We run a university team in the RoboCup middle-size league and want to replace our field players. We need an autonomous soccer robot, built as a small series for our own team.

1. Drive in any direction without turning first: at least 2 m/s in the worst direction, reached from rest within 1.5 s.
2. Stay within the league's limits: a 520 mm square in plan, 800 mm high, 40 kg.
3. Take, hold and release a size 5 ball (220 mm, 430 g). Seen from above, no more than a third of the ball's diameter may lie inside the robot's outline.
4. Kick the ball off the ground at 5 m/s or more, with adjustable strength. Be ready again within 3 s, and manage 30 full kicks in a half.
5. See the ball and the other players all round at once, out to 7 m.
6. Run on the sealed lead-acid batteries we stock: 12 V, 7 Ah, 151 x 94 x 65 mm, 2.5 kg each. They must last a 15-minute half and come out without tools.
7. Carry our mini-ITX computer (170 mm square, 12 V, 60 W at most) with its upright video capture card.
8. Have one emergency stop that cuts drives and kicker but leaves the computer running. The robot must then come to rest within 1.5 m.
9. Stand a 200 N push on its front and 5 g shocks in collisions. Play is indoors, on dry carpet.
10. We build six a year. Cost is middling: sound bought drives are welcome, but tooling must earn its place.

We have a general workshop with machine tools, welding and printing. Local suppliers cover sheet metal, castings, mouldings, plastics, springs, finishing and circuit boards.

# The design

**Two batteries abreast between the drives**

I allow 31 kg. Reaching 2 m/s in 1.5 s is 1.33 m/s², or 41 N plus the carpet's drag. Moving in any direction rules out two driven wheels and a castor, so I use omni wheels. Three stand firmly on a floor without springing.

Four would pull harder, but the batteries decide against them. Two lie side by side in a bay, from 80 to 231 mm out, and their inner corners lie 50° off the bay's axis. With drives 90° apart, the next drive's axis is at 45° and runs through the battery. With drives 120° apart it is at 60°, and the rounded corner clears the 40 mm motor by almost 4 mm. So there is a wheel 60° either side of the front and one astern, with a bay on each side.

Lying flat, the batteries are 65 mm high. That sets the lowest tier: 67 mm clear between floor plate and base deck, with 10 kg low down.

The worst direction is along one wheel's own rolling line, where three wheels give 1.5 times one wheel's force. A 150 W brushed motor with a 15:1 planetary gearhead gives 2.1 N m rated. On a 100 mm wheel that is 1.5 × 2.1 / 0.05 = 63 N, or 2.0 m/s². At 505 rpm the rim runs at 2.6 m/s. A 26:1 gearhead would pull harder but reach only 1.5 m/s.

The gearhead's own bearings carry the wheel, and I take their limit as 2.9 N m. The batteries' 10 kg sit 78 mm astern of the middle and shift the weight 10 × 78 / 31 = 25 mm, so the rear wheel bears most, about 125 N. If the wheel stood wholly outside the gearhead's flange, its outer row of rollers would bear 36 mm out and load it with 4.5 N m. I therefore make the wheel hollow and run the gearhead into it, so the rows bear 1 mm behind the flange and 21 mm in front. That gives 2.6 N m.

Each wheel has two rows of eight barrel rollers. A 21 mm roller covers 24° of the rim, so sixteen cover 388° and the contact passes from row to row without a gap. The treads are polyurethane moulded over brass bushes, on 3 mm hardened pins held between three printed nylon discs.

**Getting under the ball**

A kick of 5 m/s puts 5.4 J into the ball, and I plan on about twice that at the plunger. A 25 mm air cylinder could do it, but each 50 mm stroke uses 0.17 litre of free air. A one-litre bottle falling from 10 to 6 bar gives 23 kicks, not 30. A solenoid needs no refilling, and its pulse length sets the strength.

Straight off 36 V, a 6 ohm coil takes only 6 A. So twelve 10 mF capacitors charge side by side and are switched in series, to 420 V and about 73 J. I estimate 33 A, 490 N and 11.5 J over the stroke. Through 4.7 ohm the bank's time constant is 0.56 s, so it is full within 3 s.

A plunger aimed straight at the ball would strike it level and take the space of the circuit boards. I put the coil on the main deck and use a lever: 128 mm up to the plunger's link, 174 mm down to the shoe's tip. The shoe gains speed by 1.36 and swings forward and up. A level coil at the link's height would cut through the computer deck, so it slopes down astern at 18°.

I size the lever for 450 N at the shoe, which is 67 N m about the pivot. Its two legs are 20 × 4 mm S355 strip, and at the 6 mm pivot holes they see 130 MPa. A polyurethane cushion ends the stroke. The plunger is steel where the coil pulls and nylon behind.

**Holding on without trapping**

The seated ball rests against two rubber rollers 76 mm above the floor, and a driven 66 mm tyre presses on it from above. At 1100 rpm the tyre's surface runs at 3.8 m/s, faster than the robot can back away. Its sprung arm passes through the lever's frame, so both sit on the centreline. Two infrared sensors must both see the ball before a kick.

A padded steel hoop guards the tyre. It leans forward 15°. Upright, its foam's centre would be 43 mm from that of the fully lifted tyre, and the two radii add up to 46.5 mm.

**One eye above everything**

One camera looks up into a turned, polished mirror. Turning cameras would not see all round at once. Posts beside the mirror would cut the view, so a clear acrylic tube carries it. The mirror's 33° cone sends out level a ray that climbs at 66°, so the horizon falls inside its 36 mm radius. A black needle on the axis catches reflections from the tube's far wall.

**Power, stop and cables**

Three batteries in series give 36 V, which leaves the 24 V motors headroom as the lead sags. The fourth feeds computer and camera, so motor surges cannot reset them. The stop switch drops a relay that cuts the 36 V drive rail and lays a 0.68 ohm brake resistor across it.

Motor leads rise through a 45 mm hole in the middle of the base deck. Each battery has a fuse and a keyed socket in its cap, and a loop of lead lets it draw out 80 mm before it is unplugged. Sensor, bus and supply plugs differ, so one kind does not fit another's header, though two of a kind can still be swapped; these must be keyed or numbered. Printed nylon shuts in the 420 V capacitor bank. The coil comes with the main deck, so its plug has to stay within reach outside that shell, where a hand could touch it. It therefore has a nylon cover of its own, put on once the coil is plugged in. Two pegs press into the board, and the leads leave through 5.6 mm slots, too narrow for a finger.

**What six a year allows**

Decks are laser-cut aluminium, with their small threads made in a jig. The base deck is 5 mm thick, for M3 threads and for countersunk post screws over the batteries. Brackets are milled from bar, hubs turned, and shaped covers printed in nylon powder. Only the rollers earn a mould: 48 a robot is 288 a year. Motors, gearheads, batteries, clevises, computer and camera are bought.

Assembly goes upward. Drives are screwed to the floor plate, then come battery fittings, base deck, wheels and boards. The main deck arrives with lever, dribbler and coil fitted. The coil is plugged in and its plug covered, from astern between the decks; computer and head follow. Batteries and bumpers come last. A wheel comes off outward with two screws.

**Check against the brief**

- Speed: met, 2.6 m/s in the worst direction at the drive's light-load speed. Acceleration: about 1 s to 2 m/s at rated torque, before drag. The 1.5 s leave 63 − 41 = 22 N for drag, which has to be measured on the carpet.
- Size and mass: met. 508 × 504 mm over the foam, 741 mm high, 31 kg estimated.
- Ball handling: to be tested. The pocket is shallow, and a hard sideways move will lose the ball. The sideways acceleration it bears has to be worked out, and the drives held below it while the ball is in.
- Ball depth: missed. The limit is 73 mm. Measured from the bumpers' front ends the ball sits 67 mm inside, but the hoop above reaches further forward and makes it 99 mm. The hoop stands there to protect the tyre; a referee who counts it will object. It must move at least 26 mm astern (99 − 73), and the tyre and its motor far enough to clear it; whether the motor then still clears the lever's legs, and how well the tyre holds the ball, has to be worked out and tested.
- Kick: to be tested. I estimate 5.5 m/s at about 40°, which carries only some 3 m. Recharge within 3 s: met by the time constant. Thirty kicks: met, as they take about 1.2 Wh.
- View to 7 m: the horizon is in the mirror; resolution is to be tested.
- Fifteen minutes: to be tested. Full power throughout, 550 W, would take 138 Wh of a nominal 252 Wh, and lead yields perhaps half at that rate. Play must average less. The computer's battery: met, 60 W take 15 of its 84 Wh.
- Battery change without tools: met, by strap and pull tab.
- Computer: met, in a 190 mm box on its own battery, with 7 mm over the upright card. Cooling at 60 W has to be worked out.
- Stop: missed for the kicker. Drives and kicker lose their supply and the computer stays on, but the capacitors hold their charge, enough for one more kick, and the model has no bleeders yet. The stop must also block the coil's switch and drain the bank through a resistor, whose size and draining time have to be worked out. The run-out, estimated at 1.2 m from 2.6 m/s, has to be worked out for straight ahead too, where the robot reaches about 3 m/s, and tested.
- 200 N on the front: about 210 MPa from tipping in the hoop's feet against 355, if they share it equally. Off centre one foot bears more; that has to be worked out for the moved hoop.
- 5 g: to be tested, above all the battery straps. Each must hold 5 kg × 5 g = 245 N, for which its closure has to be worked out.
- Cost: not costed.

One more weak spot: full traction on a wheel's outer row adds 110 N × 21 mm across the weight's 2.6 N m. Together they make 3.5 N m, over the gearhead's 2.9 for moments. Before release each wheel needs a bearing of its own. Dropping the bridges' 15 A trip to the rated 6 A would make 2.8 N m, but the weight that shifts astern as the robot starts ahead uses up the rest.

The model that follows still shows hoop (with tyre and motor), stop circuit and wheel bearings as they were. I release no robot for building until all three are put right: the stop guards people from the kicker, the hoop decides whether we may play, and the bearings spare the gearheads.

design.py (build123d, millimetres) builds the pieces and their assembly, and ends with product, the parts list, where each made piece names the folder of its shop programs. Its other words: bodies: what moves as one, the first standing still; joins: how the copies of a body hold; joints: a tree, each at 0 in the pose drawn; after: joints that move first; loose: taken away before the rest moves; flexible: thin and springy; stops: copies that meet at the end of a range; loops: pins that close a linkage; rolls: how it runs on the floor; springs: their two ends; cables: drawn only; order: each copy with the way it comes from, and how far; show: about six seconds of the product at work; along: threaded on before the wire is fixed; beside: lies by the product; yearly: how many are made in a year; spec: the ratings, loads, sizes and flows of such a product; drives: what moves each axis; tools: tool points with their payload. Part 1 of 4:

FILE: design.py
"""Three-wheeled RoboCup middle-size soccer robot. The front is -x, its left is -y, the origin lies under the mirror."""

import math

from build123d import *


PITCH = {3: 0.5, 4: 0.7, 5: 0.8, 6: 1, 8: 1.25}  # ISO metric coarse
CLEAR = {3: 3.4, 4: 4.5, 5: 5.5, 6: 6.6}  # ISO 273 medium
NUT = {3: (5.5, 2.4), 4: (7, 3.2), 6: (10, 5.2), 12: (18, 6), 16: (19, 2.5)}  # ISO 4032, and two thin panel nuts: across flats, height
NUT_H = NUT[6][1]
LOCK_WASHER = {4: (4.1, 7.6, 0.9), 5: (5.1, 9.2, 1.2), 6: (6.1, 11.8, 1.6)}  # DIN 127 B: bore, outside, thickness
WASHER_4, SUNK_HEAD_6 = (4.3, 9, 0.8), 12.6  # ISO 7089; countersink for DIN 7991
SIDES = (-1, 1)  # left, right
EDGE = 0.5  # lead-in chamfers

# Decks: heights are those of their upper faces
FLOOR_R, DECK_R, DECK_T, FLOOR_T, BASE_T, DECK_CORNER = 247, 242, 3, 4, 5, 2
FLOOR_Z, BASE_Z, MAIN_Z, COMPUTER_Z, TOP_Z = 20, 92, 178, 306, 436
COMPUTER_R, COMPUTER_FRONT = 202, -130
TOP_R, TOP_FRONT, TOP_HOLE = 140, -96, 48
FLOOR_POCKET = ((-223, 113), (-168, 70), (-149, 27), -100)  # ball pocket: corner, middle, mouth of the lever's notch, end of the notch
BASE_POCKET = ((-223, 112), (-177, 82), (-153, 46), -100)
MAIN_POCKET = ((-220, 118), (-180, 80), (-157, 35), -110)
WHEEL_NOTCH_W, WHEEL_NOTCH_R = 94, 178
PLUNGER_SLOT_W, PLUNGER_SLOT_END = 60, -43
SCREEN_SLOT = (-1, -151, 162, 14)  # x, y, length, width
CABLE_HOLE, CENTRE_HOLE, GROMMET_LIP, GROMMET_FLANGE = 20, 45, 2.5, 2
MAIN_CABLE_HOLES = [(-116, -118), (138, -146), (24, 4), (30, 150)]
COMPUTER_CABLE_HOLES = [(25, 130), (146, -111)]
MAIN_SPARE_HOLES = [(x, side * y, d) for x, y, d in ((-118, 186, 16), (116, 195, 14), (200, 111, 8)) for side in SIDES]  # x, y, diameter
COMPUTER_SPARE_HOLES = [(-39, -127), (38, -122), (-39, -168), (-42, 178)]
TOP_SPARE_HOLES = [(-16, -90), (4, -110), (-35, -58), (-86, 75)]

# Posts: M6 studs in aluminium sleeves
SLEEVE_D, SLEEVE_WALL = 10, 1.5
FRONT_STUDS = [(-139, side * 112) for side in SIDES]
REAR_STUDS = [(163, side * 159) for side in SIDES]
LOWER_POSTS = [(x, side * 152) for x in (-106, 106) for side in SIDES]
UPPER_POSTS = [(x, side * 110) for x in (-64, 64) for side in SIDES]
FRONT_STUD_L, LOWER_STUD_L, UPPER_STUD_L, STUD_PROUD = 178, 144, 150, 10
REAR_SCREW_L = 100  # the rear posts stand over the batteries, on countersunk screws
FLOOR_SLEEVE_L = BASE_Z - BASE_T - FLOOR_Z - NUT_H
BASE_SLEEVE_L = MAIN_Z - DECK_T - BASE_Z - NUT_H
LOWER_SLEEVE_L = COMPUTER_Z - DECK_T - MAIN_Z - NUT_H
UPPER_SLEEVE_L = TOP_Z - DECK_T - COMPUTER_Z - 2 * NUT_H

# Foam and tape
FOAM_D, FOAM_R, FOAM_RISE = 18, 243, 2  # the lower row is slit off centre
BAY_MOUTH = 200  # where the batteries pass, the foam is pared flush with the deck
MAIN_FOAM, FRONT_FOAM, SIDE_FOAM = (-147, 294), (131.5, 21), (12.5, 94)  # first angle from astern, sweep
TAPE = (54, 20, 2)  # hook-and-loop patch
MAIN_TAPES = [(-56, -172, 90), (65, -168, 90), (16, 208, -25), (-48, 126, -25)]  # x, y, angle
BASE_TAPE = (58, -216, 10)

# Drives: RE 40 motor, GP 42 gearhead 15:1, 500-pulse encoder, keyed hub. The gearhead reaches into the wheel,
# so that the two rows of rollers bear 1 mm behind and 21 mm before its flange
WHEEL_ANGLES = {"A": 240, "B": 120, "C": 0}
WHEEL_R, WHEEL_W, WHEEL_AT, WHEEL_TURN = 50, 50, 210, -25
GEAR_FACE, GEAR_D, GEAR_L, GEAR_PILOT, GEAR_PCD = 200, 42, 55.5, 28, 35  # GP 42 flange: pilot 28, four M4 on 35
MOTOR_D, MOTOR_L, ENCODER_D, ENCODER_L = 40, 71, 32, 13
SHAFT_D, SHAFT_COLLAR, SHAFT_L, KEY = 12, 8, 29.5, (4, 16)  # DIN 6885 key, width and length
BRACKET_W, BRACKET_BACK, BRACKET_FRONT, BRACKET_NOSE, BRACKET_WALL, BRACKET_POCKET = 70, -50, -25, 47, 5, 42.4
BRACKET_BOTTOM, BRACKET_TOP = FLOOR_Z - WHEEL_R, BASE_Z - BASE_T - WHEEL_R
BRACKET_SCREW_X, BRACKET_SCREW_Z, BRACKET_TAP = 25, -43, 13
STEADY_AT, STEADY_W, STEADY_T, STEADY_BOTTOM, STEADY_BORE, STEADY_SCREW_X, STEADY_TAP = 101, 54, 12, -26, 40.1, 22, 12
HUB_D, HUB_FLANGE_D, HUB_FLANGE, HUB_L, HUB_SCREW_R, KEYWAY_TO = 20, 39, 6, 22, 14.5, 7.8
HUB_AT = GEAR_FACE + SHAFT_COLLAR - WHEEL_AT
HUB = [(0, 0), (HUB_FLANGE_D / 2 - EDGE, 0), (HUB_FLANGE_D / 2, EDGE), (HUB_FLANGE_D / 2, HUB_FLANGE), (HUB_D / 2, HUB_FLANGE),
       (HUB_D / 2, HUB_L - EDGE), (HUB_D / 2 - EDGE, HUB_L), (0, HUB_L)]
CAP_T, CAP_HOLE = 3, 20.5
WHEEL_CAP = [(0, 0), (HUB_FLANGE_D / 2, 0), (HUB_FLANGE_D / 2, CAP_T - EDGE), (HUB_FLANGE_D / 2 - EDGE, CAP_T), (0, CAP_T)]

# Omni wheels: two rows of rollers between three discs
DISC_D, DISC_BORE, RECESS_D, RECESS_Z, HOLLOW_D = 95, 20.3, 50, 17, 49
ROLLERS, ROLLER_D, ROLLER_L, ROW_Z, POCKET_L, POCKET_GAP = 8, 19, 21, 11, 24, 1.2
ROLLER_AT = WHEEL_R - ROLLER_D / 2
ROLLER_PIN = (3, 30)  # hardened
BUSH_D, BUSH_NECK, BUSH_L, BUSH_BELLY, BUSH_BORE = 7, 5.5, 23.4, 17, 3.05  # brass, greased; its ends take the thrust, its belly locks the tread
BUSH = [(r, end * z) for end in SIDES for r, z in [(0, BUSH_L / 2), (BUSH_NECK / 2, BUSH_L / 2), (BUSH_NECK / 2, BUSH_BELLY / 2), (BUSH_D / 2, BUSH_BELLY / 2)][::-end]]
TIE_R, TIE_COUNT, TIE_TURN = 27.4, 4, 11.25  # screws that hold the discs together
PEG_D, PEG_L, PEG_PLAY, PEG_TURN = 3, 4, 0.3, TIE_TURN + 45  # locate the discs on each other
PEG_SLOT = 3.8  # one peg stands in a round hole, the other in a radial slot of this length

# Batteries: 12 V 7 Ah, lying on their sides in two bays. With the strap off, each draws out radially by its tab
BATTERY, BATTERY_CORNER, BATTERY_AT, BAY_W, BAY_ANGLES = (151, 94, 65), 4, 80, 191, (300, 60)  # the bay takes cases 1 mm over size
TERMINAL_X, TERMINAL_Z, TERMINAL_W, TERMINAL_H = 16, (13, 52), 6.3, 4  # F2 blades: plus, minus
SHROUD_X, SHROUD_W, SHROUD_H, SHROUD_WALL = (9, 89), 51, 9.5, 1.4  # a cap over both terminals, with their fuse and socket
CELL_FUSE, CELL_FUSE_X, CELL_FUSE_LEADS = (16, 8, 16), 46, 12
XT60, XT60_PIN, XT60_PITCH = (16, 8, 15.5), 3.5, 7.2  # either half: length, thickness, width
PULL_TAB, PULL_TAB_W, PULL_TAB_T = 45, 25, 1  # each leg
BATTERY_PAD = (20, 150, 2)  # soft open-cell foam, 4 kPa: it just touches, and presses a case 1 mm over size with 6 N
STOP_L, STOP_W, STOP_H, STOP_PITCH = 40, 12, 8, 24
RAIL_AT, RAIL_L, RAIL_W, RAIL_T, RAIL_H, RAIL_WALL, RAIL_LEAD_IN = 150, 72, 22.5, 5, 62, 2, (10, 4)  # its wall keeps the leads from the wheel
RAIL_SCREWS, BAY_CABLE_HOLE = [(side * 28, 15.5) for side in SIDES], (160, 109)
BELT_W, BELT_T, BELT_SLOT, BELT_BRIDGE = 25, 1.5, (4, 27), 6  # hook-and-loop, doubled back through a slot in each guard
GUARD_L, GUARD_H, GUARD_T, GUARD_FOOT, GUARD_SCREW, GUARD_PITCH, GUARD_AT, GUARD_TURN = 65, 64, 2, 15, 9.5, 52, (181, 124), 55  # ends short of the caps' way
GUARD_LINE = [(GUARD_FOOT, GUARD_T / 2), (GUARD_T / 2, GUARD_T / 2), (GUARD_T / 2, GUARD_H)]

# Ball pocket
BALL_D, BALL_AT, BALL_SEAT = 220, (-354, 65), (-267, 0)  # where it lies, and where it sits on the rollers
PIN_D, PIN_GROOVE, PIN_PLAY, CLIP_T = 6, 4, 0.4, 0.7  # grooved pins for DIN 6799 4 clips
BALL_ROLLER_AT, BALL_ROLLER_Z, BALL_ROLLER_TURN = (-175, 72), 76, 32
BALL_ROLLER_D, BALL_ROLLER_L, HOSE_BORE, CORE_D, CORE_BORE = 20, 44, 13, 14, 6.1
CORE = [(0, 0), (CORE_D / 2 - EDGE, 0), (CORE_D / 2, EDGE), (CORE_D / 2, BALL_ROLLER_L - EDGE), (CORE_D / 2 - EDGE, BALL_ROLLER_L), (0, BALL_ROLLER_L)]
HANGER_T, HANGER_W, HANGER_WEB, HANGER_EYE, HANGER_SCREWS = 2, 49, (11, 26), 6.5, [(18.5, -13), (18.5, 13)]
HANGER_TOP = BASE_Z - BASE_T - BALL_ROLLER_Z
HANGER_LINE = [(side * (HANGER_W - HANGER_T) / 2, z) for side, z in ((-1, -HANGER_EYE), (-1, HANGER_TOP - HANGER_T / 2), (1, HANGER_TOP - HANGER_T / 2), (1, -HANGER_EYE))]
GUIDE_AT, GUIDE_TURN, GUIDE_Z, GUIDE_D, GUIDE_W = (-195, 108), 15, 13, 18, 8
GUIDE_WHEEL = [(0, 0), (GUIDE_D / 2 - 1, 0), (GUIDE_D / 2, 1), (GUIDE_D / 2, GUIDE_W - 1), (GUIDE_D / 2 - 1, GUIDE_W), (0, GUIDE_W)]
FORK_T, FORK_W, FORK_L, FORK_EYE, FORK_TAIL, FORK_STUD, FORK_SCREW = 1.5, 12, 36, 7.5, 7, 17, 29
FORK_SCREWS = (FORK_STUD, FORK_SCREW)
FORK_LINE = [(side * (FORK_W - FORK_T) / 2, z) for side, z in ((-1, GUIDE_Z + FORK_EYE), (-1, FORK_T / 2), (1, FORK_T / 2), (1, GUIDE_Z + FORK_EYE))]
HOOD, HOOD_H, HOOD_SCREWS = [(-207, 127), (-150, 127), (-150, 143), (-166, 166), (-207, 143)], 44, [(-189, 132), (-155, 139)]
SENSOR, SENSOR_AT, SENSOR_TOE, SENSOR_EYE_Z, SENSOR_LEAD_Y = (12, 22, 40), (-174, 141), 30, 31, 133  # each looks at the seated ball, and past the other

# Guard hoop over the dribbler
HOOP_X, HOOP_HALF, HOOP_RISE, HOOP_LEAN, HOOP_ROD, HOOP_FOAM_D = -221, 121, 84, 15, 8, 27
HOOP_R = (HOOP_HALF ** 2 + HOOP_RISE ** 2) / (2 * HOOP_RISE)
HOOP_SWEEP = 2 * math.degrees(math.asin(HOOP_HALF / HOOP_R))
FOOT_T, FOOT_W, FOOT_L, FOOT_HOLE, FOOT_SCREWS = 4, 18, 48, 9.2, (21, 40)
FOOT_SHIFT = (0.35, 0.6)  # centres the foot on the slanting end of the rod

# Kick lever, link and plunger
LEVER_PIVOT, LEVER_LEAN, LEVER_SWING = (-135, 0, 186), 8, 23.3
LEVER_W, LEVER_STRIP, LEVER_T, LEVER_BEND, LEVER_UP, LEVER_DOWN, LEVER_BORE = 68, 20, 4, 6, 104, 100, 6.05
HEEL_W, HEEL_T = 60, 6  # carries the shoe's moment out to the frame's legs
SHOE_AT = LEVER_DOWN + HEEL_T
SHOE_W, SHOE_T, SHOE_R, SHOE_SWEEP, SHOE_LEG, SHOE_TOE = 30, 8, 50, 70, 43, 53
SHOE_LINE = [(0, 0), (0, -SHOE_LEG), (-SHOE_TOE * math.sin(math.radians(SHOE_SWEEP)), -SHOE_LEG - SHOE_TOE * math.cos(math.radians(SHOE_SWEEP)))]
PRESS_6 = 5.98  # reamed for an ISO 2338 dowel of 6
LEVER_BLOCK, LEVER_BLOCK_Y, LEVER_BLOCK_SCREWS = (-16, 34, 18, 16), 44.7, (-10, 23)  # front, rear, width, height
CLEVIS_EYE, CLEVIS_W = 24, 12  # DIN 71752, 6 x 12
LINK_L, LINK_W, LINK_T, LINK_SLOPE, LINK_BORE = 40, 16, 5, 9, 6.05
COIL_TILT, STROKE = 18, 50  # places along the coil count from the plunger's pin
SEAT_AT, SEAT_D, SEAT_T = CLEVIS_EYE + NUT_H, 33, 4
FRONT_FLANGE_AT, REAR_FLANGE_AT, FLANGE_W, FLANGE_T, FLANGE_TOP = 127, 280, 90, 15, 36
FRONT_BORE, REAR_BORE, FLANGE_SEAT, FLANGE_SCREW_X, FLANGE_SCREW_Z = 28.8, 20.6, 8, 30, 9.5
FOOT_INSERT, TAIL_INSERT, INSERT_ROOM = (5, 6, 10), (6, 7, 12), 3  # brass threads in the flanges' feet and the plunger's tail: thread, outside, length
FOOT_DOWEL, FOOT_DOWEL_X, FOOT_DOWEL_SEAT, FOOT_DOWEL_HOLE = (6, 16), 15, (5.9, 12), 6.1  # pass the plunger's blow from the rear flange to the deck
FLANGE_SEAM, SEAM_DEPTH = -40, 0.5
COIL_D, COIL_AT = 68, FRONT_FLANGE_AT + FLANGE_T
COIL_L = REAR_FLANGE_AT - COIL_AT
JACKET_WALL, POLE_D, POLE_T, WINDING_D = 2, 63.7, 6, 63  # jacket and pole rings return the flux and tie the flanges together
POLE_SCREWS = [(x, y) for x in (-13, 13) for y in (-21, 21)]
JACKET_SLOT, LEADS_AT, LEAD_TURN, POLE_KEY = 7, (42, 48), 45, 6.8  # open slots, lined by the potting, pass the leads and clock the rings
BOBBIN_D, BOBBIN_BORE, BOBBIN_SEAT, BOBBIN_END, BOBBIN_CHEEK, BOBBIN_CHEEK_D = 32, 28.4, 32.3, 5, 2, 63.5
BOBBIN_AT, BOBBIN_L = COIL_AT - BOBBIN_END, COIL_L + 2 * BOBBIN_END
WINDING_AT, WINDING_L = COIL_AT + POLE_T + BOBBIN_CHEEK, COIL_L - 2 * (POLE_T + BOBBIN_CHEEK)
BOBBIN = [(0, 0), (BOBBIN_D / 2, 0), (BOBBIN_D / 2, BOBBIN_END + POLE_T), (BOBBIN_CHEEK_D / 2, BOBBIN_END + POLE_T), (BOBBIN_CHEEK_D / 2, BOBBIN_L - BOBBIN_END - POLE_T),
          (BOBBIN_D / 2, BOBBIN_L - BOBBIN_END - POLE_T), (BOBBIN_D / 2, BOBBIN_L - EDGE), (BOBBIN_D / 2 - EDGE, BOBBIN_L), (0, BOBBIN_L)]
BUFFER_D, BUFFER_BORE, BUFFER_T = 26, 19.5, 10  # 70 Shore A, stretched onto the plunger's tail
STOP_BORE, STOP_D, STOP_T = 6.4, 25, 3  # takes the return blow; its screw has a low head, to pass over the foam astern
IRON_D, NYLON_D, IRON_AT, NYLON_AT, PLUNGER_TAP = 28, 20, SEAT_AT + SEAT_T, 172, 20
IRON_L, NYLON_L = NYLON_AT - IRON_AT, REAR_FLANGE_AT + FLANGE_T + BUFFER_T - NYLON_AT
IRON, NYLON = ([(0, 0), (d / 2 - EDGE, 0), (d / 2, EDGE), (d / 2, n - EDGE), (d / 2 - EDGE, n), (0, n)] for d, n in ((IRON_D, IRON_L), (NYLON_D, NYLON_L)))
CUSHION = (19, 25, REAR_FLANGE_AT + FLANGE_SEAT - NYLON_AT - STROKE)  # stretched onto the plunger; it gives 4 mm after a kick, 11 if the ball is missed
RETURN_SPRING = dict(wire=2, outer=33, active_coils=9, free_length=123, fitted_length=FRONT_FLANGE_AT - IRON_AT)
STRAP_W, STRAP_T, STRAP_Y, STRAP_LEG, STRAP_TAB, STRAP_TAB_SCREW, STRAP_SCREWS = 20, 2, 29, 102, 26, -17, (-58, -29)
STRAP_LINE = [(-STRAP_LEG * math.sin(math.radians(COIL_TILT)), -STRAP_LEG * math.cos(math.radians(COIL_TILT))), (0, 0), (-STRAP_TAB, 0)]

# Dribbler: places count from the arm's pivot
ARM_PIVOT, ARM_LIFT, BALL_LIFT = (-46, 0, 191), 11.8, 7  # up to its stop; riding on the ball
ARM_W, ARM_T, ARM_NOSE, ARM_TAIL, ARM_PAD_Y, ARM_PAD_END, ARM_BORE = 31, 10, -104, 20, -22, -58, 6.05
ARM_SPRING_X, ARM_SLOT, ARM_STOP_X, ARM_SCREWS, ARM_TAP = -22, (9, 4.5), -38, (-96, -70), 10
ARM_BLOCK, ARM_BLOCK_Y, ARM_BLOCK_SCREWS, ARM_PIN_SCREW = (-42, 20, 22, 20), 27, (-26, 12), (4, 6)  # front, rear, width, height
SHIM, SHIM_T = (-44, 21, 78), 4  # front, rear, width
ARM_SPRING = dict(wire=0.8, outer=7.2, active_coils=6, free_length=19.5, fitted_length=16)
DRIBBLER_AT, TYRE_D, TYRE_W, RIM_D, RIM_WALL, RIM_BOSS_D, RIM_BOSS_END, RIM_SPOKES = (-145, 24), 66, 26, 53, 2, 14, 19.5, 6
RIM_SCREW_Z, INSERT = 4 - RIM_BOSS_END, (3, 4, 4)  # heat-set insert: thread, outside, length
TREAD_GROOVES, TREAD_SLANT, TREAD_DEPTH = 20, 40, 1
PLATE_T, PLATE_R = 4, 17
SPINNER_D, SPINNER_GEAR, SPINNER_CAN, SPINNER_BOSS, SPINNER_PCD, SPINNER_SHAFT, SPINNER_FLAT = 28, 20, 38, 16, 22, 6, 2.5

# Boards: length, width, screw holes
BOARD_T, LOW_SPACER, TALL_SPACER, STACK_SPACER = 1.6, 10, 19, 27
POWER_BOARD = (110, 52, [(x, y) for x in (-50, 50) for y in (-21, 21)])
CONTROL_BOARD = (100, 62, [(x, y) for x in (-45, 45) for y in (-26, 26)])
SENSOR_BOARD = (166, 62, [(x, y) for x in (-77, -13, 77) for y in (-26, 26)])
COVER_SCREWS, KICKER_SCREWS = [(-86, 0), (-6, 0), (72, 0)], [(104, -73), (104, 42)]  # all in the low-voltage part of the board
KICKER_BOARD = (220, 160, COVER_SCREWS + KICKER_SCREWS)
FUSE_BOARD = (150, 62, [(x, y) for x in (-52, 52) for y in (-26, 26)] + [(0, 26)])
DRIBBLER_BOARD = (76, 52, [(x, y) for x in (-33, 33) for y in (-21, 21)])
POWER_PLUGS = {"supply": (-48, 8), "motor": (-48, -8), "link": (48.5, 0)}  # upright keyed headers
CONTROL_PLUGS = {"link": (-27, -24.5), "encoder": (-3, -24.5), "bus": (24, -26)}
SENSOR_PLUGS = {"left eye": (-68, 7), "right eye": (-65, 21), "supply": (-23, -7), "computer": (-50, 26), "bus": (-31, 26)}
KICKER_PLUGS = {"supply": (98, -56), "resistor": (98, -40), "bus": (101, 2), "coil": (98, 67.5)}
FUSE_PLUGS = {"battery 1": (-66, 18), "battery 2": (-66, 0), "battery 3": (-66, -18), "battery 4": (66, 0), "relay": (66, -18), "stop": (66, 21),
              "dribbler": (-40, 20), "wheel 1": (-26, 20), "kicker": (-12, 20), "wheel 2": (12, 20), "wheel 3": (26, 20), "computer": (40, 20),
              "acquisition": (-36, -21), "brake": (-18, -21), "charger": (38, -21)}
DRIBBLER_PLUGS = {"supply": (31, 0), "motor": (-31, 0), "bus": (0, -21)}
PLUS_PIN, COIL_PIN, RESISTOR_PIN = 2.54, 3.81, 3.81  # from the middle of a two-pole header
STACK_X = 32  # a control board stands over the rear of the acquisition board
FET, FETS = (10, 9.2, 4.4), [(x, y) for x in (-11, 11) for y in (-10, 10)]  # D2PAK bodies
SINK_L, SINK_W, SINK_H, SINK_BASE, SINK_FINS, SINK_FIN, SINK_GAP, SINK_SCREWS = 52, 44, 22, 5, 8, 1.6, 5, [(-21, 0), (21, 0)]
TRAY_H, TRAY_WALL, TRAY_PLAY, TRAY_DEPTH, TRAY_LEDGE, TRAY_FOOT = 18, 1.6, 0.4, 5, 2, 8
TRAY_FEET = [(x, side * 62) for x in (-95, 30) for side in SIDES]
COVER_END, COVER_H, VALLEY_W, VALLEY_H = 90, 55, 100, 25  # the plugs stand behind its end, the cables run in its valley
PLUG_COVER_X, PLUG_COVER_Y, PLUG_COVER_H = (COVER_END + 0.4, 109), (55.5, 79.5), 24.6  # over the coil's plug, which carries 420 V
PLUG_SLOT_END, PLUG_SLOT_W, PLUG_SLOT_SHIFT = 101, 5.6, 0.9  # the leads lean to the left
PLUG_FOOT_Y, PLUG_FOOT_T, PLUG_PEGS, PLUG_PEG_D, PLUG_PEG_L = 47.5, 3, [(95, 51.5), (105, 51.5)], 3.3, 2.6  # pressed into holes of 3.2
LOAD, LOAD_EAR, LOAD_SCREWS, LOAD_TAG, LOAD_AT = (50, 16, 16), 2.5, [(side * 19.85, side * 10.7) for side in SIDES], 35, 48  # 50 W resistors
RELAY_BLADES = {"30": (-8, -8), "87": (8, -8), "87a": (0, 0), "85": (-8, 8), "86": (8, 8)}
RELAY_AT, RELAY, RELAY_EAR = (183, 112), (26, 26, 26), (-6, 19)
RADIO_AT, RADIO = (120, 105), (80, 55, 18)
FERRITE_AT, FERRITE = (34, 108), (4.2, 15, 28)  # on the radio's lead: bore, outside, length

# Computer
BOX_FRONT, BOX_REAR, BOX_W, BOX_H, BOX_T, BOX_SLOPE, BOX_SLOPE_L, BOX_BEND = -39, 158, 190, 99, 3, 50, 25, 4
BOX_Z = COMPUTER_Z + TAPE[2]
BOX_KNEE = BOX_H - BOX_SLOPE_L * math.tan(math.radians(BOX_SLOPE))
LID_LINE = [(BOX_FRONT, BOX_H - BOX_T / 2), (BOX_REAR - BOX_SLOPE_L - 1, BOX_H - BOX_T / 2), (BOX_REAR - BOX_T / 2, BOX_KNEE - 0.9), (BOX_REAR - BOX_T / 2, BOX_T)]
BOX_TAPES = [(x, side * 62, 0) for x in (15, 95) for side in SIDES]
BUTTON_AT, BUTTON_HOLE, BUTTON_TRAVEL, INLET_AT = (122, 74), 16.2, 1.5, (146, 16)
VENTS, VENT = [(130, 31 + 7 * k) for k in range(4)], (34, 3)
PORT_WINDOW, CARD_WINDOW = (67, 30, 136, 40), (-22, 57, 16, 60)  # x, z, width, height
FAN_AT, FAN_D, FAN_T, FAN_LUG_R, FAN_LUG_TURN, FAN_LUG_T = (-59, 62), 50, 10, 30, -45, 2
ITX, ITX_CORNER, ITX_SPACER = 170, (-31, 91), 8
ITX_HOLES = [(ITX_CORNER[0] + x, ITX_CORNER[1] - y) for x, y in ((6.35, 10.16), (163.83, 33.02), (6.35, 165.1), (163.83, 165.1))]  # mini-ITX
ITX_Z = BOX_Z + BOX_T + ITX_SPACER
CARD_X, VIDEO_Z, MEMORY_AT, DISK_AT, CONVERTER_AT = -23, 46, (60, -68), (70, -50), (126, -10)
SOCKET_SLOT = 1.54  # the contacts grip a card of 1.6
BOARD_PLUG, BOARD_PLUGS = (9, 5, 14), {"fan": (4, -75.5), "power": (120, -75.5), "bus": (23, 52)}  # keyed plugs on the main board's headers
STRAP_AT, BOX_STRAP, STRAP_PAD = (21, 77), (40, 48, 2), (66, 20, 2)
SCREEN_FOOT_AT, SCREEN_FOOT_SEAM, STOP_SWITCH_AT, STOP_TRAVEL = (-38, 146), 20, (-2, 121), 3

# Vision head
HEAD_RODS, HEAD_ROD_L, HEAD_ROD_TOP = [(x, y) for x in (-39, 39) for y in (-39, 39)], 158, 584
HEAD_HALF = HEAD_RODS[-1][0]
CRADLE_Z, CRADLE_BAR, CROSS_BAR, CROSS_X, CROSS_SCREW_Y, CROSS_DIMPLE = 503, (92, 12, 12), (10, 90, 10), 10, 12, (3.2, 2)
CAMERA_W, CAMERA_Z, CAMERA_H, CAMERA_SCREW_Y, CAMERA_SCREW_Z = 30, 575, 56, 8, 608
CHEEK_W, CHEEK_H, CHEEK_T = 44, 113, 3
CHEEK_Z = CRADLE_Z + CRADLE_BAR[2]
TUBE_D, TUBE_WALL, TUBE_L, SPIGOT_R = 80, 3, 170, 36.75
RING_Z, RING_R, RING_T, RING_BORE = 560, 63, 5, 60
RING = [(0, 0), (RING_R - EDGE, 0), (RING_R, EDGE), (RING_R, RING_T), (SPIGOT_R, RING_T), (SPIGOT_R, 13 - EDGE), (SPIGOT_R - EDGE, 13), (0, 13)]
LID_Z, LID_R, LID_T, LID_SPIGOT = RING_Z + RING_T + TUBE_L, 45.5, 3, 8
HEAD_CAP = [(0, -LID_SPIGOT), (SPIGOT_R - EDGE, -LID_SPIGOT), (SPIGOT_R, EDGE - LID_SPIGOT), (SPIGOT_R, 0), (LID_R, 0), (LID_R, LID_T - 1), (LID_R - 1, LID_T), (0, LID_T)]
MIRROR_R, MIRROR_H, MIRROR_NOSE, MIRROR_CONE, MIRROR_TAP = 36, 24, 20, 33, 11  # a round nose blends into the cone
NEEDLE_D, NEEDLE_L, NEEDLE_SEAT, NEEDLE_HOLE = 4, 26, 5, 4.05
NEEDLE = [(0, -NEEDLE_L), (1, -NEEDLE_L), (NEEDLE_D / 2, 0), (NEEDLE_D / 2, NEEDLE_SEAT), (0, NEEDLE_SEAT)]


# Places

def facing(point, way):
    """A place whose z points that way."""
    return Plane(origin=point, z_dir=way).location


def axle(angle, radius):
    """On a wheel's axis: z points outward, y up."""
    return Rot(0, 0, angle) * Plane(origin=(radius, 0, WHEEL_R), x_dir=(0, 1, 0), z_dir=(1, 0, 0)).location


def spot(place, *offset):
    return tuple(round(v, 3) for v in (place * Pos(*offset)).position)


def way(place, *direction):
    return tuple(round(v, 5) for v in (place * Pos(*direction)).position - place.position)


def plan(places):
    return [(place.position.X, place.position.Y) for place in places]


def flange_foot(along):
    """How far under the coil's axis the main deck lies at that place."""
    tilt = math.radians(COIL_TILT)
    return (MAIN_Z - COIL.position.Z + along * math.sin(tilt)) / math.cos(tilt)


def flange_screws(along, apart=FLANGE_SCREW_X):
    """Two upright holes in the foot of a coil flange, in its own coordinates."""
    return [Pos(side * apart, flange_foot(along + FLANGE_SCREW_Z), FLANGE_SCREW_Z) * Rot(90 - COIL_TILT, 0, 0) for side in SIDES]


FLIP, TO_LEFT, TO_RIGHT = Rot(180, 0, 0), Rot(90, 0, 0), Rot(-90, 0, 0)
GEARS = [axle(angle, GEAR_FACE) for angle in WHEEL_ANGLES.values()]
STEADIES = [axle(angle, STEADY_AT) for angle in WHEEL_ANGLES.values()]
WHEELS = [axle(angle, WHEEL_AT) * Rot(0, 0, WHEEL_TURN) for angle in WHEEL_ANGLES.values()]
ROWS = {-ROW_Z: 0, ROW_Z: 180 / ROLLERS}  # place on the axis: stagger
ROLLER_SEATS = [Rot(0, 0, turn + k * 360 / ROLLERS) * Pos(ROLLER_AT, 0, z) * TO_LEFT for z, turn in ROWS.items() for k in range(ROLLERS)]
ROLLER_PLACES = [wheel * seat for wheel in WHEELS for seat in ROLLER_SEATS]
BRACKET_SCREWS = plan(gear * Pos(side * BRACKET_SCREW_X, 0, BRACKET_SCREW_Z) for gear in GEARS for side in SIDES)
STEADY_SCREWS = plan(steady * Pos(side * STEADY_SCREW_X, 0, 0) for steady in STEADIES for side in SIDES)

BAYS = [Pos(0, 0, FLOOR_Z) * Rot(0, 0, angle) for angle in BAY_ANGLES]
BATTERIES = [bay * Pos(BATTERY_AT, 0, BATTERY[2] / 2) * Rot(turn, 0, 0) * Pos(0, 0, -BATTERY[2] / 2) for bay in BAYS for turn in (180, 0)]
SHROUDS = [battery * Pos(0, BATTERY[1], BATTERY[2] / 2) for battery in BATTERIES]  # on the terminals' face, in its middle line
STOPS = [bay * Pos(BATTERY_AT, 0) * Rot(0, 0, 180) for bay in BAYS]
RAILS = [bay * Pos(RAIL_AT, side * BAY_W / 2) * Rot(0, 0, 90 - side * 90) for bay in BAYS for side in SIDES]
GUARD_SEATS = [Pos(GUARD_AT[0], side * GUARD_AT[1]) * Rot(0, 0, side * GUARD_TURN) for side in SIDES]
GUARDS = [bay * seat for bay in BAYS for seat in GUARD_SEATS]
LOADS = [bay * Pos(LOAD_AT, 0) * Rot(0, 0, 90) for bay in BAYS]
BASE_CABLE_HOLES = plan(bay * Pos(BAY_CABLE_HOLE[0], side * BAY_CABLE_HOLE[1]) for bay in BAYS for side in SIDES)
STOP_SCREWS = plan(stop * Pos(STOP_W / 2, side * STOP_PITCH / 2) for stop in STOPS for side in SIDES)
RAIL_HOLES = plan(rail * Pos(*at) for rail in RAILS for at in RAIL_SCREWS)
LOAD_HOLES = plan(load * Pos(*at) for load in LOADS for at in LOAD_SCREWS)
GUARD_SCREWS = plan(guard * Pos(GUARD_SCREW, side * GUARD_PITCH / 2) for guard in GUARDS for side in SIDES)

HANGERS = [Pos(BALL_ROLLER_AT[0], side * BALL_ROLLER_AT[1], BALL_ROLLER_Z) * Rot(0, 0, side * BALL_ROLLER_TURN) for side in SIDES]
HANGER_HOLES = plan(hanger * Pos(*at) for hanger in HANGERS for at in HANGER_SCREWS)
FORKS = [Pos(GUIDE_AT[0], side * GUIDE_AT[1], z) * Rot(0, 0, side * GUIDE_TURN) for z in (FLOOR_Z, BASE_Z) for side in SIDES]
FORK_STUD_HOLES, FORK_HOLES = (plan(fork * Pos(x, 0) for fork in FORKS[:2]) for x in FORK_SCREWS)
SENSORS = [Pos(SENSOR_AT[0], side * SENSOR_AT[1], BASE_Z) * Rot(0, 0, 90 - side * (90 + SENSOR_TOE)) for side in SIDES]
HOOD_HOLES = [(x, side * y) for side in SIDES for x, y in HOOD_SCREWS]
HOOP = Pos(HOOP_X, 0, MAIN_Z + FOOT_T / 2 + EDGE) * Rot(0, -HOOP_LEAN, 0) * Pos(0, 0, HOOP_RISE - HOOP_R) * Plane.YZ.location
FEET = [Pos(HOOP_X - FOOT_SHIFT[0], side * (HOOP_HALF - FOOT_SHIFT[1]), MAIN_Z) * Rot(0, 0, -side * 6) for side in SIDES]
FOOT_HOLES = plan(foot * Pos(x, 0) for foot in FEET for x in FOOT_SCREWS)

LEVER = Pos(LEVER_PIVOT) * Rot(0, -LEVER_LEAN, 0)
LINK = Pos(spot(LEVER, 0, 0, LEVER_UP + CLEVIS_EYE)) * Rot(0, LINK_SLOPE, 0)
COIL = Pos(spot(LINK, LINK_L, 0, 0)) * Rot(0, COIL_TILT, 0) * Plane.YZ.location  # z runs back along the plunger, y is up
LEVER_BLOCKS = [Pos(LEVER_PIVOT[0], side * LEVER_BLOCK_Y, MAIN_Z) for side in SIDES]
LEVER_BLOCK_HOLES = plan(block * Pos(x, 0) for block in LEVER_BLOCKS for x in LEVER_BLOCK_SCREWS)
FLANGE_HOLES = plan(COIL * Pos(0, 0, along) * hole for along in (FRONT_FLANGE_AT, REAR_FLANGE_AT) for hole in flange_screws(along))
DOWEL_HOLES = plan(COIL * Pos(0, 0, REAR_FLANGE_AT) * hole for hole in flange_screws(REAR_FLANGE_AT, FOOT_DOWEL_X))
JACKET = COIL * Pos(0, 0, COIL_AT) * Rot(0, 0, LEAD_TURN)
STRAP_KNEE = flange_foot(FRONT_FLANGE_AT - STRAP_T / 2) + (COMPUTER_Z - DECK_T - STRAP_T / 2 - MAIN_Z) / math.cos(math.radians(COIL_TILT))
STRAPS = [Pos(spot(COIL, side * STRAP_Y, STRAP_KNEE, FRONT_FLANGE_AT - STRAP_T / 2)) for side in SIDES]
STRAP_HOLES = plan(strap * Pos(STRAP_TAB_SCREW, 0) for strap in STRAPS)

ARM = Pos(ARM_PIVOT)
DRIBBLER = ARM * Pos(DRIBBLER_AT[0], 0, DRIBBLER_AT[1]) * TO_RIGHT
SPINNER = DRIBBLER * Pos(0, 0, ARM_PAD_Y - PLATE_T)
ARM_BLOCKS = [Pos(ARM_PIVOT[0], side * ARM_BLOCK_Y, MAIN_Z + SHIM_T) for side in SIDES]
ARM_BLOCK_HOLES = plan(block * Pos(x, 0) for block in ARM_BLOCKS for x in ARM_BLOCK_SCREWS)
ARM_SPRING_FOOT = ARM * Pos(ARM_SPRING_X, 0, ARM_T / 2)

LOW_Z = BASE_Z + LOW_SPACER
STACKED = Pos(0, 0, BOARD_T + STACK_SPACER)
POWER_BOARDS = [Pos(-19, -118, LOW_Z), Pos(-19, 118, LOW_Z), Pos(105, 118, LOW_Z) * Rot(0, 0, 180)]
SENSOR_BOARD_AT = Pos(29, -182, LOW_Z) * Rot(0, 0, 5)
CONTROL_BOARDS = [SENSOR_BOARD_AT * Pos(STACK_X, 0) * Rot(0, 0, 180) * STACKED, Pos(50, 181, LOW_Z), Pos(50, 181, LOW_Z) * STACKED]
KICKER_BOARD_AT = Pos(40, 0, BASE_Z + TRAY_H)
FUSE_BOARD_AT = Pos(191, 0, BASE_Z + TALL_SPACER) * Rot(0, 0, 90)
DRIBBLER_BOARD_AT = Pos(125, -112, LOW_Z)
SINGLE_HOLES = (plan(board * Pos(*at) for board in POWER_BOARDS for at in POWER_BOARD[2]) + plan(DRIBBLER_BOARD_AT * Pos(*at) for at in DRIBBLER_BOARD[2])
                + plan(SENSOR_BOARD_AT * Pos(*at) for at in SENSOR_BOARD[2][:2]))
STACK_HOLES = plan(board * Pos(*at) for board in CONTROL_BOARDS[:2] for at in CONTROL_BOARD[2])
COVER_HOLES, KICKER_HOLES = (plan(KICKER_BOARD_AT * Pos(*at) for at in screws) for screws in (COVER_SCREWS, KICKER_SCREWS))
FUSE_BOARD_HOLES = plan(FUSE_BOARD_AT * Pos(*at) for at in FUSE_BOARD[2])
SWITCHGEAR_HOLES = [(RELAY_AT[0] + RELAY_EAR[0], RELAY_AT[1] + RELAY_EAR[1])]
BOX = Pos(0, 0, BOX_Z)
MAIN_BOARD = Pos(0, 0, ITX_Z)
FAN = BOX * Pos(BOX_FRONT, *FAN_AT) * Plane.YZ.location
FAN_LUGS = PolarLocations(FAN_LUG_R, 2, FAN_LUG_TURN).locations
FERRITE_PLACE = Pos(*FERRITE_AT, MAIN_Z + FERRITE[1] / 2) * Rot(0, 0, 30) * TO_LEFT
BUTTON = BOX * Pos(BUTTON_AT[0], -BOX_W / 2, BUTTON_AT[1]) * TO_LEFT
MIRROR_Z = LID_Z - LID_SPIGOT - MIRROR_H


# Features

def peg(d, z0, z1, mode=Mode.ADD):
    with Locations((0, 0, (z0 + z1) / 2)):
        Cylinder(d / 2, abs(z1 - z0), mode=mode)


def hole(d, z0, z1):
    peg(d, z0, z1, Mode.SUBTRACT)


def slab(x0, x1, y0, y1, z0, z1, mode=Mode.ADD):
    with Locations(((x0 + x1) / 2, (y0 + y1) / 2, (z0 + z1) / 2)):
        Box(abs(x1 - x0), abs(y1 - y0), abs(z1 - z0), mode=mode)


def drilled(d, depth):
    """A blind hole down from z = 0, with the drill's point."""
    hole(d, 0, -depth)
    with Locations((0, 0, -depth)):
        Cone(0, d / 2, 0.3 * d, align=(Align.CENTER, Align.CENTER, Align.MAX), mode=Mode.SUBTRACT)


def tapped(d, depth):
    """A blind thread down from z = 0, over its core hole."""
    hole(d, 0, -depth)
    drilled(d - PITCH[d], depth + 2 * PITCH[d])


def holes(points, d):
    with Locations(*points):
        Circle(d / 2, mode=Mode.SUBTRACT)


def half_section(points):
    with BuildSketch(Plane.XZ) as section:
        with BuildLine():
            Polyline(*points, close=True)
        make_face()
    return section.sketch


def folded(line, thickness, radius, plane):
    """The section of bent sheet round its middle line; radius is that of the bends' inside."""
    with BuildSketch(plane) as section:
        with BuildLine():
            FilletPolyline(*line, radius=radius + thickness / 2)
        trace(line_width=thickness)
    return section.sketch


def lower_deck(radius, pocket, notches):
    """A round deck with the ball pocket, the lever's notch and, if asked for, the wheels' notches."""
    corner, middle, mouth, end = pocket
    with BuildSketch() as outline:
        Circle(radius)
        with BuildLine():
            Polyline((-radius - 1, 0), (-radius - 1, corner[1]), corner)
            ThreePointArc(corner, middle, mouth)
            Polyline(mouth, (end, mouth[1]), (end, 0))
            mirror(about=Plane.XZ)
        make_face(mode=Mode.SUBTRACT)
        if notches:
            with PolarLocations(radius, len(WHEEL_ANGLES)):
                Rectangle(2 * (radius - WHEEL_NOTCH_R), WHEEL_NOTCH_W, mode=Mode.SUBTRACT)
        fillet([v for v in outline.vertices() if abs(v.Y) > 1], DECK_CORNER)
    return outline.sketch


# Chassis

def make_floor_plate():
    outline = lower_deck(FLOOR_R, FLOOR_POCKET, notches=True)
    with BuildPart() as plate:
        with BuildSketch():
            add(outline)
            holes(FRONT_STUDS + BRACKET_SCREWS, CLEAR[6])
            holes(STOP_SCREWS + RAIL_HOLES + GUARD_SCREWS, 4)
            holes(FORK_STUD_HOLES, CLEAR[3])
            holes(FORK_HOLES + LOAD_HOLES, 3)
        extrude(amount=FLOOR_T)
    return plate.part


def make_base_deck():
    outline = lower_deck(DECK_R, BASE_POCKET, notches=True)
    with BuildPart() as deck:
        with BuildSketch():
            add(outline)
            holes(FRONT_STUDS + REAR_STUDS + BRACKET_SCREWS, CLEAR[6])
            holes(STEADY_SCREWS, CLEAR[5])
            holes(HANGER_HOLES, CLEAR[4])
            holes(HOOD_HOLES + FORK_STUD_HOLES, CLEAR[3])
            holes(FORK_HOLES + SINGLE_HOLES + STACK_HOLES + COVER_HOLES + KICKER_HOLES + FUSE_BOARD_HOLES + SWITCHGEAR_HOLES, 3)
            holes(BASE_CABLE_HOLES, CABLE_HOLE)
            holes([(0, 0)], CENTRE_HOLE)
        extrude(amount=BASE_T)
        with Locations(*[Pos(at) * FLIP for at in REAR_STUDS]):
            CounterSinkHole(CLEAR[6] / 2, SUNK_HEAD_6 / 2, counter_sink_angle=90)
    return deck.part


def make_main_deck():
    outline = lower_deck(DECK_R, MAIN_POCKET, notches=False)
    with BuildPart() as deck:
        with BuildSketch():
            add(outline)
            holes(FRONT_STUDS + REAR_STUDS + LOWER_POSTS, CLEAR[6])
            holes(LEVER_BLOCK_HOLES + ARM_BLOCK_HOLES + FLANGE_HOLES, CLEAR[5])
            holes(DOWEL_HOLES, FOOT_DOWEL_HOLE)
            holes(FOOT_HOLES, 3)
            holes(plan([ARM_SPRING_FOOT]), 4)
            holes(MAIN_CABLE_HOLES, CABLE_HOLE)
            for x, y, d in MAIN_SPARE_HOLES:
                holes([(x, y)], d)
        extrude(amount=DECK_T)
    return deck.part


def make_computer_deck():
    with BuildPart() as deck:
        with BuildSketch() as outline:
            Circle(COMPUTER_R)
            with Locations((COMPUTER_FRONT, 0)):
                Rectangle(COMPUTER_R, 2 * COMPUTER_R, align=(Align.MAX, Align.CENTER), mode=Mode.SUBTRACT)
            with Locations((PLUNGER_SLOT_END, 0)):
                Rectangle(COMPUTER_R, PLUNGER_SLOT_W, align=(Align.MAX, Align.CENTER), mode=Mode.SUBTRACT)
            fillet([v for v in outline.vertices() if abs(v.Y) > 1], DECK_CORNER)
            with Locations(SCREEN_SLOT[:2]):
                RectangleRounded(*SCREEN_SLOT[2:], DECK_CORNER, mode=Mode.SUBTRACT)
            holes(LOWER_POSTS + UPPER_POSTS + [SCREEN_FOOT_AT], CLEAR[6])
            holes(STRAP_HOLES, CLEAR[3])
            holes(COMPUTER_SPARE_HOLES, CLEAR[5])
            holes(COMPUTER_CABLE_HOLES, CABLE_HOLE)
        extrude(amount=DECK_T)
    return deck.part


def make_top_deck():
    with BuildPart() as deck:
        with BuildSketch() as outline:
            Circle(TOP_R)
            with Locations((TOP_FRONT, 0)):
                Rectangle(TOP_R, 2 * TOP_R, align=(Align.MAX, Align.CENTER), mode=Mode.SUBTRACT)
            fillet([v for v in outline.vertices() if abs(v.Y) > 1], DECK_CORNER)
            holes([(0, 0)], TOP_HOLE)
            holes(UPPER_POSTS + HEAD_RODS, CLEAR[6])
            holes(TOP_SPARE_HOLES, CLEAR[5])
            holes([STOP_SWITCH_AT], 12.2)
        extrude(amount=DECK_T)
    return deck.part


def make_sleeve(length):
    with BuildPart() as sleeve:
        peg(SLEEVE_D, 0, length)
        hole(SLEEVE_D - 2 * SLEEVE_WALL, 0, length)
    return sleeve.part


def make_grommet(d, deck):
    """For a hole of d in a deck of that thickness, whose upper face lies on z = 0."""
    with BuildPart() as grommet:
        peg(d + 2 * GROMMET_LIP, 0, GROMMET_FLANGE)
        peg(d + 2 * GROMMET_LIP, -deck, -deck - GROMMET_FLANGE)
        fillet(grommet.edges().filter_by(GeomType.CIRCLE), 0.8)
        peg(d, -deck, 0)
        Hole(d / 2 - GROMMET_LIP)
    return grommet.part


def make_battery_stop():
    with BuildPart() as stop:
        slab(0, STOP_W, -STOP_L / 2, STOP_L / 2, 0, STOP_H)
        with Locations(*[(STOP_W / 2, side * STOP_PITCH / 2) for side in SIDES]):
            Hole(CLEAR[4] / 2)
    return stop.part

def make_battery_rail():
    with BuildPart() as rail:
        slab(-RAIL_L / 2, RAIL_L / 2, 0, RAIL_W, 0, RAIL_T)
        with BuildSketch():
            for end in SIDES:
                Polygon(*[(end * RAIL_L / 2, 0), (end * RAIL_L / 2, RAIL_LEAD_IN[1]), (end * (RAIL_L / 2 - RAIL_LEAD_IN[0]), 0)][::end], align=None)
        extrude(amount=RAIL_T, mode=Mode.SUBTRACT)
        slab(-RAIL_L / 2, RAIL_L / 2, RAIL_W - RAIL_WALL, RAIL_W, 0, RAIL_H)
        with Locations(*RAIL_SCREWS):
            Hole(CLEAR[4] / 2)
    return rail.part


def make_guard(side):
    """The strap's slot lies at the end toward the batteries."""
    section = folded(GUARD_LINE, GUARD_T, GUARD_T, Plane.XZ)
    with BuildPart() as guard:
        extrude(section, amount=GUARD_L / 2, both=True)
        fillet(guard.edges().filter_by(Axis.Z).group_by(Axis.X)[-1], 4)
        fillet(guard.edges().filter_by(Axis.X).group_by(Axis.Z)[-1], 2)
        with Locations(*[(GUARD_SCREW, end * GUARD_PITCH / 2) for end in SIDES]):
            hole(CLEAR[4], 0, GUARD_T)
        with BuildSketch(Plane.YZ):
            with Locations((-side * (GUARD_L / 2 - BELT_BRIDGE - BELT_SLOT[0] / 2), BATTERY[2] / 2)):
                RectangleRounded(*BELT_SLOT, 1)
        extrude(amount=GUARD_T, mode=Mode.SUBTRACT)
    return guard.part


def make_battery_guard():
    return make_guard(-1)


def make_opposite_guard():
    return make_guard(1)


def make_battery_strap():
    """Two layers run round the batteries' outer corners, with an eye round the end of each guard."""
    radius = BATTERY_CORNER + PULL_TAB_T + BELT_T
    corner = Vector(BATTERY_AT + BATTERY[0] - BATTERY_CORNER, BATTERY[1] - BATTERY_CORNER)
    eye = (GUARD_SEATS[1] * Pos(GUARD_T / 2, -GUARD_L / 2 - BELT_T / 2)).position
    slope = math.atan2(eye.Y - corner.Y, corner.X - eye.X) - math.asin(radius / (eye - corner).length)
    knee = (corner.X + radius, corner.Y + radius * math.tan(math.pi / 4 - slope / 2))
    band = folded([(eye.X, -eye.Y), (knee[0], -knee[1]), knee, (eye.X, eye.Y)], 2 * BELT_T, radius - BELT_T, Plane.XY)
    with BuildPart() as strap:
        with BuildSketch():
            add(band)
            with Locations(*[seat * Pos(GUARD_T / 2, -side * (GUARD_L - BELT_BRIDGE) / 2) for side, seat in zip(SIDES, GUARD_SEATS)]):
                RectangleRounded(GUARD_T + 2 * BELT_T, BELT_BRIDGE + 2 * BELT_T, BELT_T)
                Rectangle(GUARD_T, BELT_BRIDGE, mode=Mode.SUBTRACT)
        extrude(amount=BELT_W / 2, both=True)
    return strap.part


def make_patch(length, width, thickness):
    with BuildPart() as patch:
        with BuildSketch():
            RectangleRounded(length, width, 1)
        extrude(amount=thickness)
    return patch.part


def make_bumper(sweep, deck, rise=0):
    """Foam cord, slit to sit on the rim of a deck of that thickness."""
    with BuildPart() as foam:
        with BuildSketch(Plane.XZ):
            with Locations((FOAM_R, rise)):
                Circle(FOAM_D / 2)
            with Locations((DECK_R, 0)):
                Rectangle(FOAM_D, deck, align=(Align.MAX, Align.CENTER), mode=Mode.SUBTRACT)
        revolve(axis=Axis.Z, revolution_arc=sweep)
    return foam.part


def make_side_bumper():
    cord = make_bumper(SIDE_FOAM[1], BASE_T, FOAM_RISE)
    with BuildPart() as foam:
        add(cord)
        with Locations(Rot(0, 0, SIDE_FOAM[1] / 2)):
            slab(0, FOAM_R + FOAM_D, -BAY_MOUTH / 2, BAY_MOUTH / 2, -FOAM_D, -BASE_T / 2, Mode.SUBTRACT)
    return foam.part


def make_hoop():
    with BuildPart() as hoop:
        with BuildSketch(Plane.XZ.rotated((0, 0, 90 - HOOP_SWEEP / 2))):
            with Locations((HOOP_R, 0)):
                Circle(HOOP_ROD / 2)
        revolve(axis=Axis.Z, revolution_arc=HOOP_SWEEP)
    return hoop.part


def make_hoop_foam():
    sweep = HOOP_SWEEP - 7
    with BuildPart() as foam:
        with BuildSketch(Plane.XZ.rotated((0, 0, 90 - sweep / 2))):
            with Locations((HOOP_R, 0)):
                Circle(HOOP_FOAM_D / 2)
                Circle(HOOP_ROD / 2, mode=Mode.SUBTRACT)
                Rectangle(HOOP_FOAM_D, 1, align=(Align.MAX, Align.CENTER), mode=Mode.SUBTRACT)
        revolve(axis=Axis.Z, revolution_arc=sweep)
    return foam.part


def make_hoop_foot():
    with BuildPart() as foot:
        with BuildSketch():
            with Locations(((FOOT_L - FOOT_W / 2) / 2, 0)):
                RectangleRounded(FOOT_L + FOOT_W / 2, FOOT_W, 6)
            holes([(0, 0)], FOOT_HOLE)
            holes([(x, 0) for x in FOOT_SCREWS], CLEAR[3])
        extrude(amount=FOOT_T)
    return foot.part


# Drives

def make_motor_bracket():
    with BuildPart() as bracket:
        slab(-BRACKET_W / 2, BRACKET_W / 2, BRACKET_BOTTOM, BRACKET_TOP, BRACKET_BACK, BRACKET_FRONT)
        peg(BRACKET_NOSE, BRACKET_FRONT, BRACKET_WALL)
        hole(BRACKET_POCKET, BRACKET_BACK, 0)
        chamfer(bracket.edges().filter_by(GeomType.CIRCLE).sort_by(Axis.Z)[0], EDGE)
        hole(GEAR_PILOT, 0, BRACKET_WALL)
        with PolarLocations(GEAR_PCD / 2, 4, 45):
            hole(CLEAR[4], 0, BRACKET_WALL)
        for y, turn in ((BRACKET_TOP, TO_RIGHT), (BRACKET_BOTTOM, TO_LEFT)):
            with Locations(*[Pos(side * BRACKET_SCREW_X, y, BRACKET_SCREW_Z) * turn for side in SIDES]):
                tapped(6, BRACKET_TAP)
    return bracket.part


def make_motor_steady():
    with BuildPart() as steady:
        slab(-STEADY_W / 2, STEADY_W / 2, STEADY_BOTTOM, BRACKET_TOP, -STEADY_T / 2, STEADY_T / 2)
        hole(STEADY_BORE, -STEADY_T, STEADY_T)
        chamfer(steady.edges().filter_by(GeomType.CIRCLE).sort_by(Axis.Z)[-1], EDGE)
        with Locations(*[Pos(side * STEADY_SCREW_X, BRACKET_TOP) * TO_RIGHT for side in SIDES]):
            tapped(5, STEADY_TAP)
    return steady.part


def make_gearhead():
    with BuildPart() as gearhead:
        peg(GEAR_D, -GEAR_L, 0)
        chamfer(gearhead.edges().filter_by(GeomType.CIRCLE), EDGE)
        peg(GEAR_PILOT - 0.02, 0, 3)
        hole(15.1, -10, 3)
        with PolarLocations(GEAR_PCD / 2, 4, 45):
            hole(4, 0, -8)
    return gearhead.part


def make_drive_motor():
    end = -GEAR_L - MOTOR_L
    with BuildPart() as motor:
        peg(MOTOR_D, end, -GEAR_L)
        chamfer(motor.edges().sort_by(Axis.Z)[0], 1)
        for side in SIDES:
            slab(side * 5, side * 9, 16.5, 17.3, end, end - 7)  # blade terminals
    return motor.part


def make_encoder():
    start = -GEAR_L - MOTOR_L
    with BuildPart() as encoder:
        peg(ENCODER_D, start, start - ENCODER_L)
        fillet(encoder.edges().sort_by(Axis.Z)[0], 2)
        slab(-7, 7, 2, 8, start - ENCODER_L, start - ENCODER_L - 3)  # plug
    return encoder.part


def make_gearhead_shaft():
    with BuildPart() as shaft:
        peg(15, -10, SHAFT_COLLAR)
        peg(SHAFT_D - 0.02, SHAFT_COLLAR, SHAFT_L)
        chamfer(shaft.edges().sort_by(Axis.Z)[-1], EDGE)
        with BuildSketch(Plane.XZ.offset(-3.5)):
            with Locations((0, (SHAFT_COLLAR + SHAFT_L) / 2)):
                SlotOverall(KEY[1], KEY[0], rotation=90)
        extrude(amount=-KEY[0], mode=Mode.SUBTRACT)
        hole(4, SHAFT_L - 11, SHAFT_L)
    return shaft.part


def make_key():
    with BuildPart() as key:
        with BuildSketch():
            SlotOverall(KEY[1], KEY[0], rotation=90)
        extrude(amount=KEY[0])
    return key.part


def make_hub():
    section = half_section(HUB)
    with BuildPart() as hub:
        revolve(section, Axis.Z)
        hole(SHAFT_D, 0, HUB_L)
        chamfer(hub.edges().group_by(Axis.Z)[0].sort_by(SortBy.RADIUS)[0], EDGE)
        slab(0, KEYWAY_TO, -KEY[0] / 2, KEY[0] / 2, 0, HUB_L, Mode.SUBTRACT)  # DIN 6885 keyway
        with PolarLocations(HUB_SCREW_R, 2, 90):
            hole(4, 0, HUB_FLANGE)
    return hub.part


def make_wheel_cap():
    section = half_section(WHEEL_CAP)
    with BuildPart() as cap:
        revolve(section, Axis.Z)
        Hole(CAP_HOLE / 2)
        with PolarLocations(HUB_SCREW_R, 2):
            Hole(CLEAR[4] / 2)
    return cap.part


def roller_outline(length, gap=0):
    """Half of a roller's barrel, which follows the wheel's circle, with a gap round it."""
    end = math.sqrt((WHEEL_R + gap) ** 2 - (length / 2) ** 2) - ROLLER_AT
    with BuildSketch(Plane.XZ) as outline:
        with BuildLine():
            Polyline((end, -length / 2), (0, -length / 2), (0, length / 2), (end, length / 2))
            ThreePointArc((end, length / 2), (ROLLER_D / 2 + gap, 0), (end, -length / 2))
        make_face()
    return outline.sketch


def make_roller_pocket():
    """The room for a roller and its pin, open toward the rim."""
    half = roller_outline(POCKET_L, POCKET_GAP)
    with BuildPart() as pocket:
        revolve(Rot(0, 0, 90) * half, Axis.Z, 180)
        for side in SIDES:
            extrude(Rot(0, 0, side * 90) * half, amount=ROLLER_D, dir=(1, 0, 0))
        peg(ROLLER_PIN[0], -ROLLER_PIN[1] / 2 - 0.3, ROLLER_PIN[1] / 2 + 0.3)
    return pocket.part


def wheel_disc(z0, z1, pocket):
    """The features that the three discs share: half pockets for the rollers and their pins, and the hollow for hub and gearhead."""
    peg(DISC_D, z0, z1)
    hole(DISC_BORE, z0, z1)
    hole(HOLLOW_D, -WHEEL_W / 2, HUB_AT + HUB_FLANGE)
    with Locations(*[seat for seat in ROLLER_SEATS if z0 - 1 < seat.position.Z < z1 + 1]):
        add(pocket, mode=Mode.SUBTRACT)
    with PolarLocations(HUB_SCREW_R, 2):
        hole(CLEAR[4], z0, z1)


def peg_seats(z0, z1):
    """A round hole centres the disc on one peg, and a slot clocks it on the other."""
    with BuildSketch(Plane.XY.offset(z0)) as seats:
        with PolarLocations(TIE_R, 1, PEG_TURN):
            Circle((PEG_D + PEG_PLAY) / 2)
        with PolarLocations(TIE_R, 1, PEG_TURN + 180):
            SlotOverall(PEG_SLOT, PEG_D + PEG_PLAY)
    extrude(seats.sketch, amount=z1 - z0, mode=Mode.SUBTRACT)


def make_inner_disc():
    pocket = make_roller_pocket()
    with BuildPart() as disc:
        wheel_disc(-WHEEL_W / 2, -ROW_Z, pocket)
        chamfer(disc.edges().group_by(Axis.Z)[0].sort_by(SortBy.RADIUS)[-1], EDGE)
        with PolarLocations(TIE_R, TIE_COUNT, TIE_TURN):
            Hole(1.6)
        peg_seats(-ROW_Z - PEG_L - EDGE, -ROW_Z)
    return disc.part


def make_middle_disc():
    pocket = make_roller_pocket()
    with BuildPart() as disc:
        wheel_disc(-ROW_Z, ROW_Z, pocket)
        chamfer([edge for edge in disc.edges().filter_by(GeomType.CIRCLE) if abs(edge.radius - DISC_BORE / 2) < 0.01], EDGE)
        with PolarLocations(TIE_R, TIE_COUNT, TIE_TURN):
            Hole(1.6)
        with PolarLocations(TIE_R, 2, PEG_TURN):
            peg(PEG_D, -ROW_Z - PEG_L, ROW_Z + PEG_L)
        chamfer(disc.edges().group_by(Axis.Z)[0] + disc.edges().group_by(Axis.Z)[-1], EDGE)
    return disc.part


def make_outer_disc():
    pocket = make_roller_pocket()
    with BuildPart() as disc:
        wheel_disc(ROW_Z, WHEEL_W / 2, pocket)
        hole(RECESS_D, RECESS_Z, WHEEL_W / 2)
        fillet(disc.edges().group_by(Axis.Z)[-1], 1.5)
        with PolarLocations(TIE_R, TIE_COUNT, TIE_TURN):
            hole(2.3, ROW_Z, WHEEL_W / 2 - 3)
        peg_seats(ROW_Z, ROW_Z + PEG_L + EDGE)
    return disc.part


def make_roller_bush():
    section = half_section(BUSH)
    with BuildPart() as bush:
        revolve(section, Axis.Z)
        Hole(BUSH_BORE / 2)
    return bush.part


def make_roller():
    barrel, bush = roller_outline(ROLLER_L), half_section(BUSH)
    with BuildPart() as roller:
        revolve(barrel, Axis.Z)
        revolve(bush, Axis.Z, mode=Mode.SUBTRACT)
    return roller.part


def make_battery():
    length, height, width = BATTERY
    top = height + TERMINAL_H
    with BuildPart() as battery:
        slab(0, length, 0, height, 0, width)
        fillet(battery.edges().filter_by(Axis.Z), BATTERY_CORNER)
        for z in TERMINAL_Z:
            slab(TERMINAL_X - 5, TERMINAL_X, height, top, z - TERMINAL_W / 2, z + TERMINAL_W / 2)
            slab(TERMINAL_X, TERMINAL_X + 7, top - 0.8, top, z - TERMINAL_W / 2, z + TERMINAL_W / 2)
    return battery.part
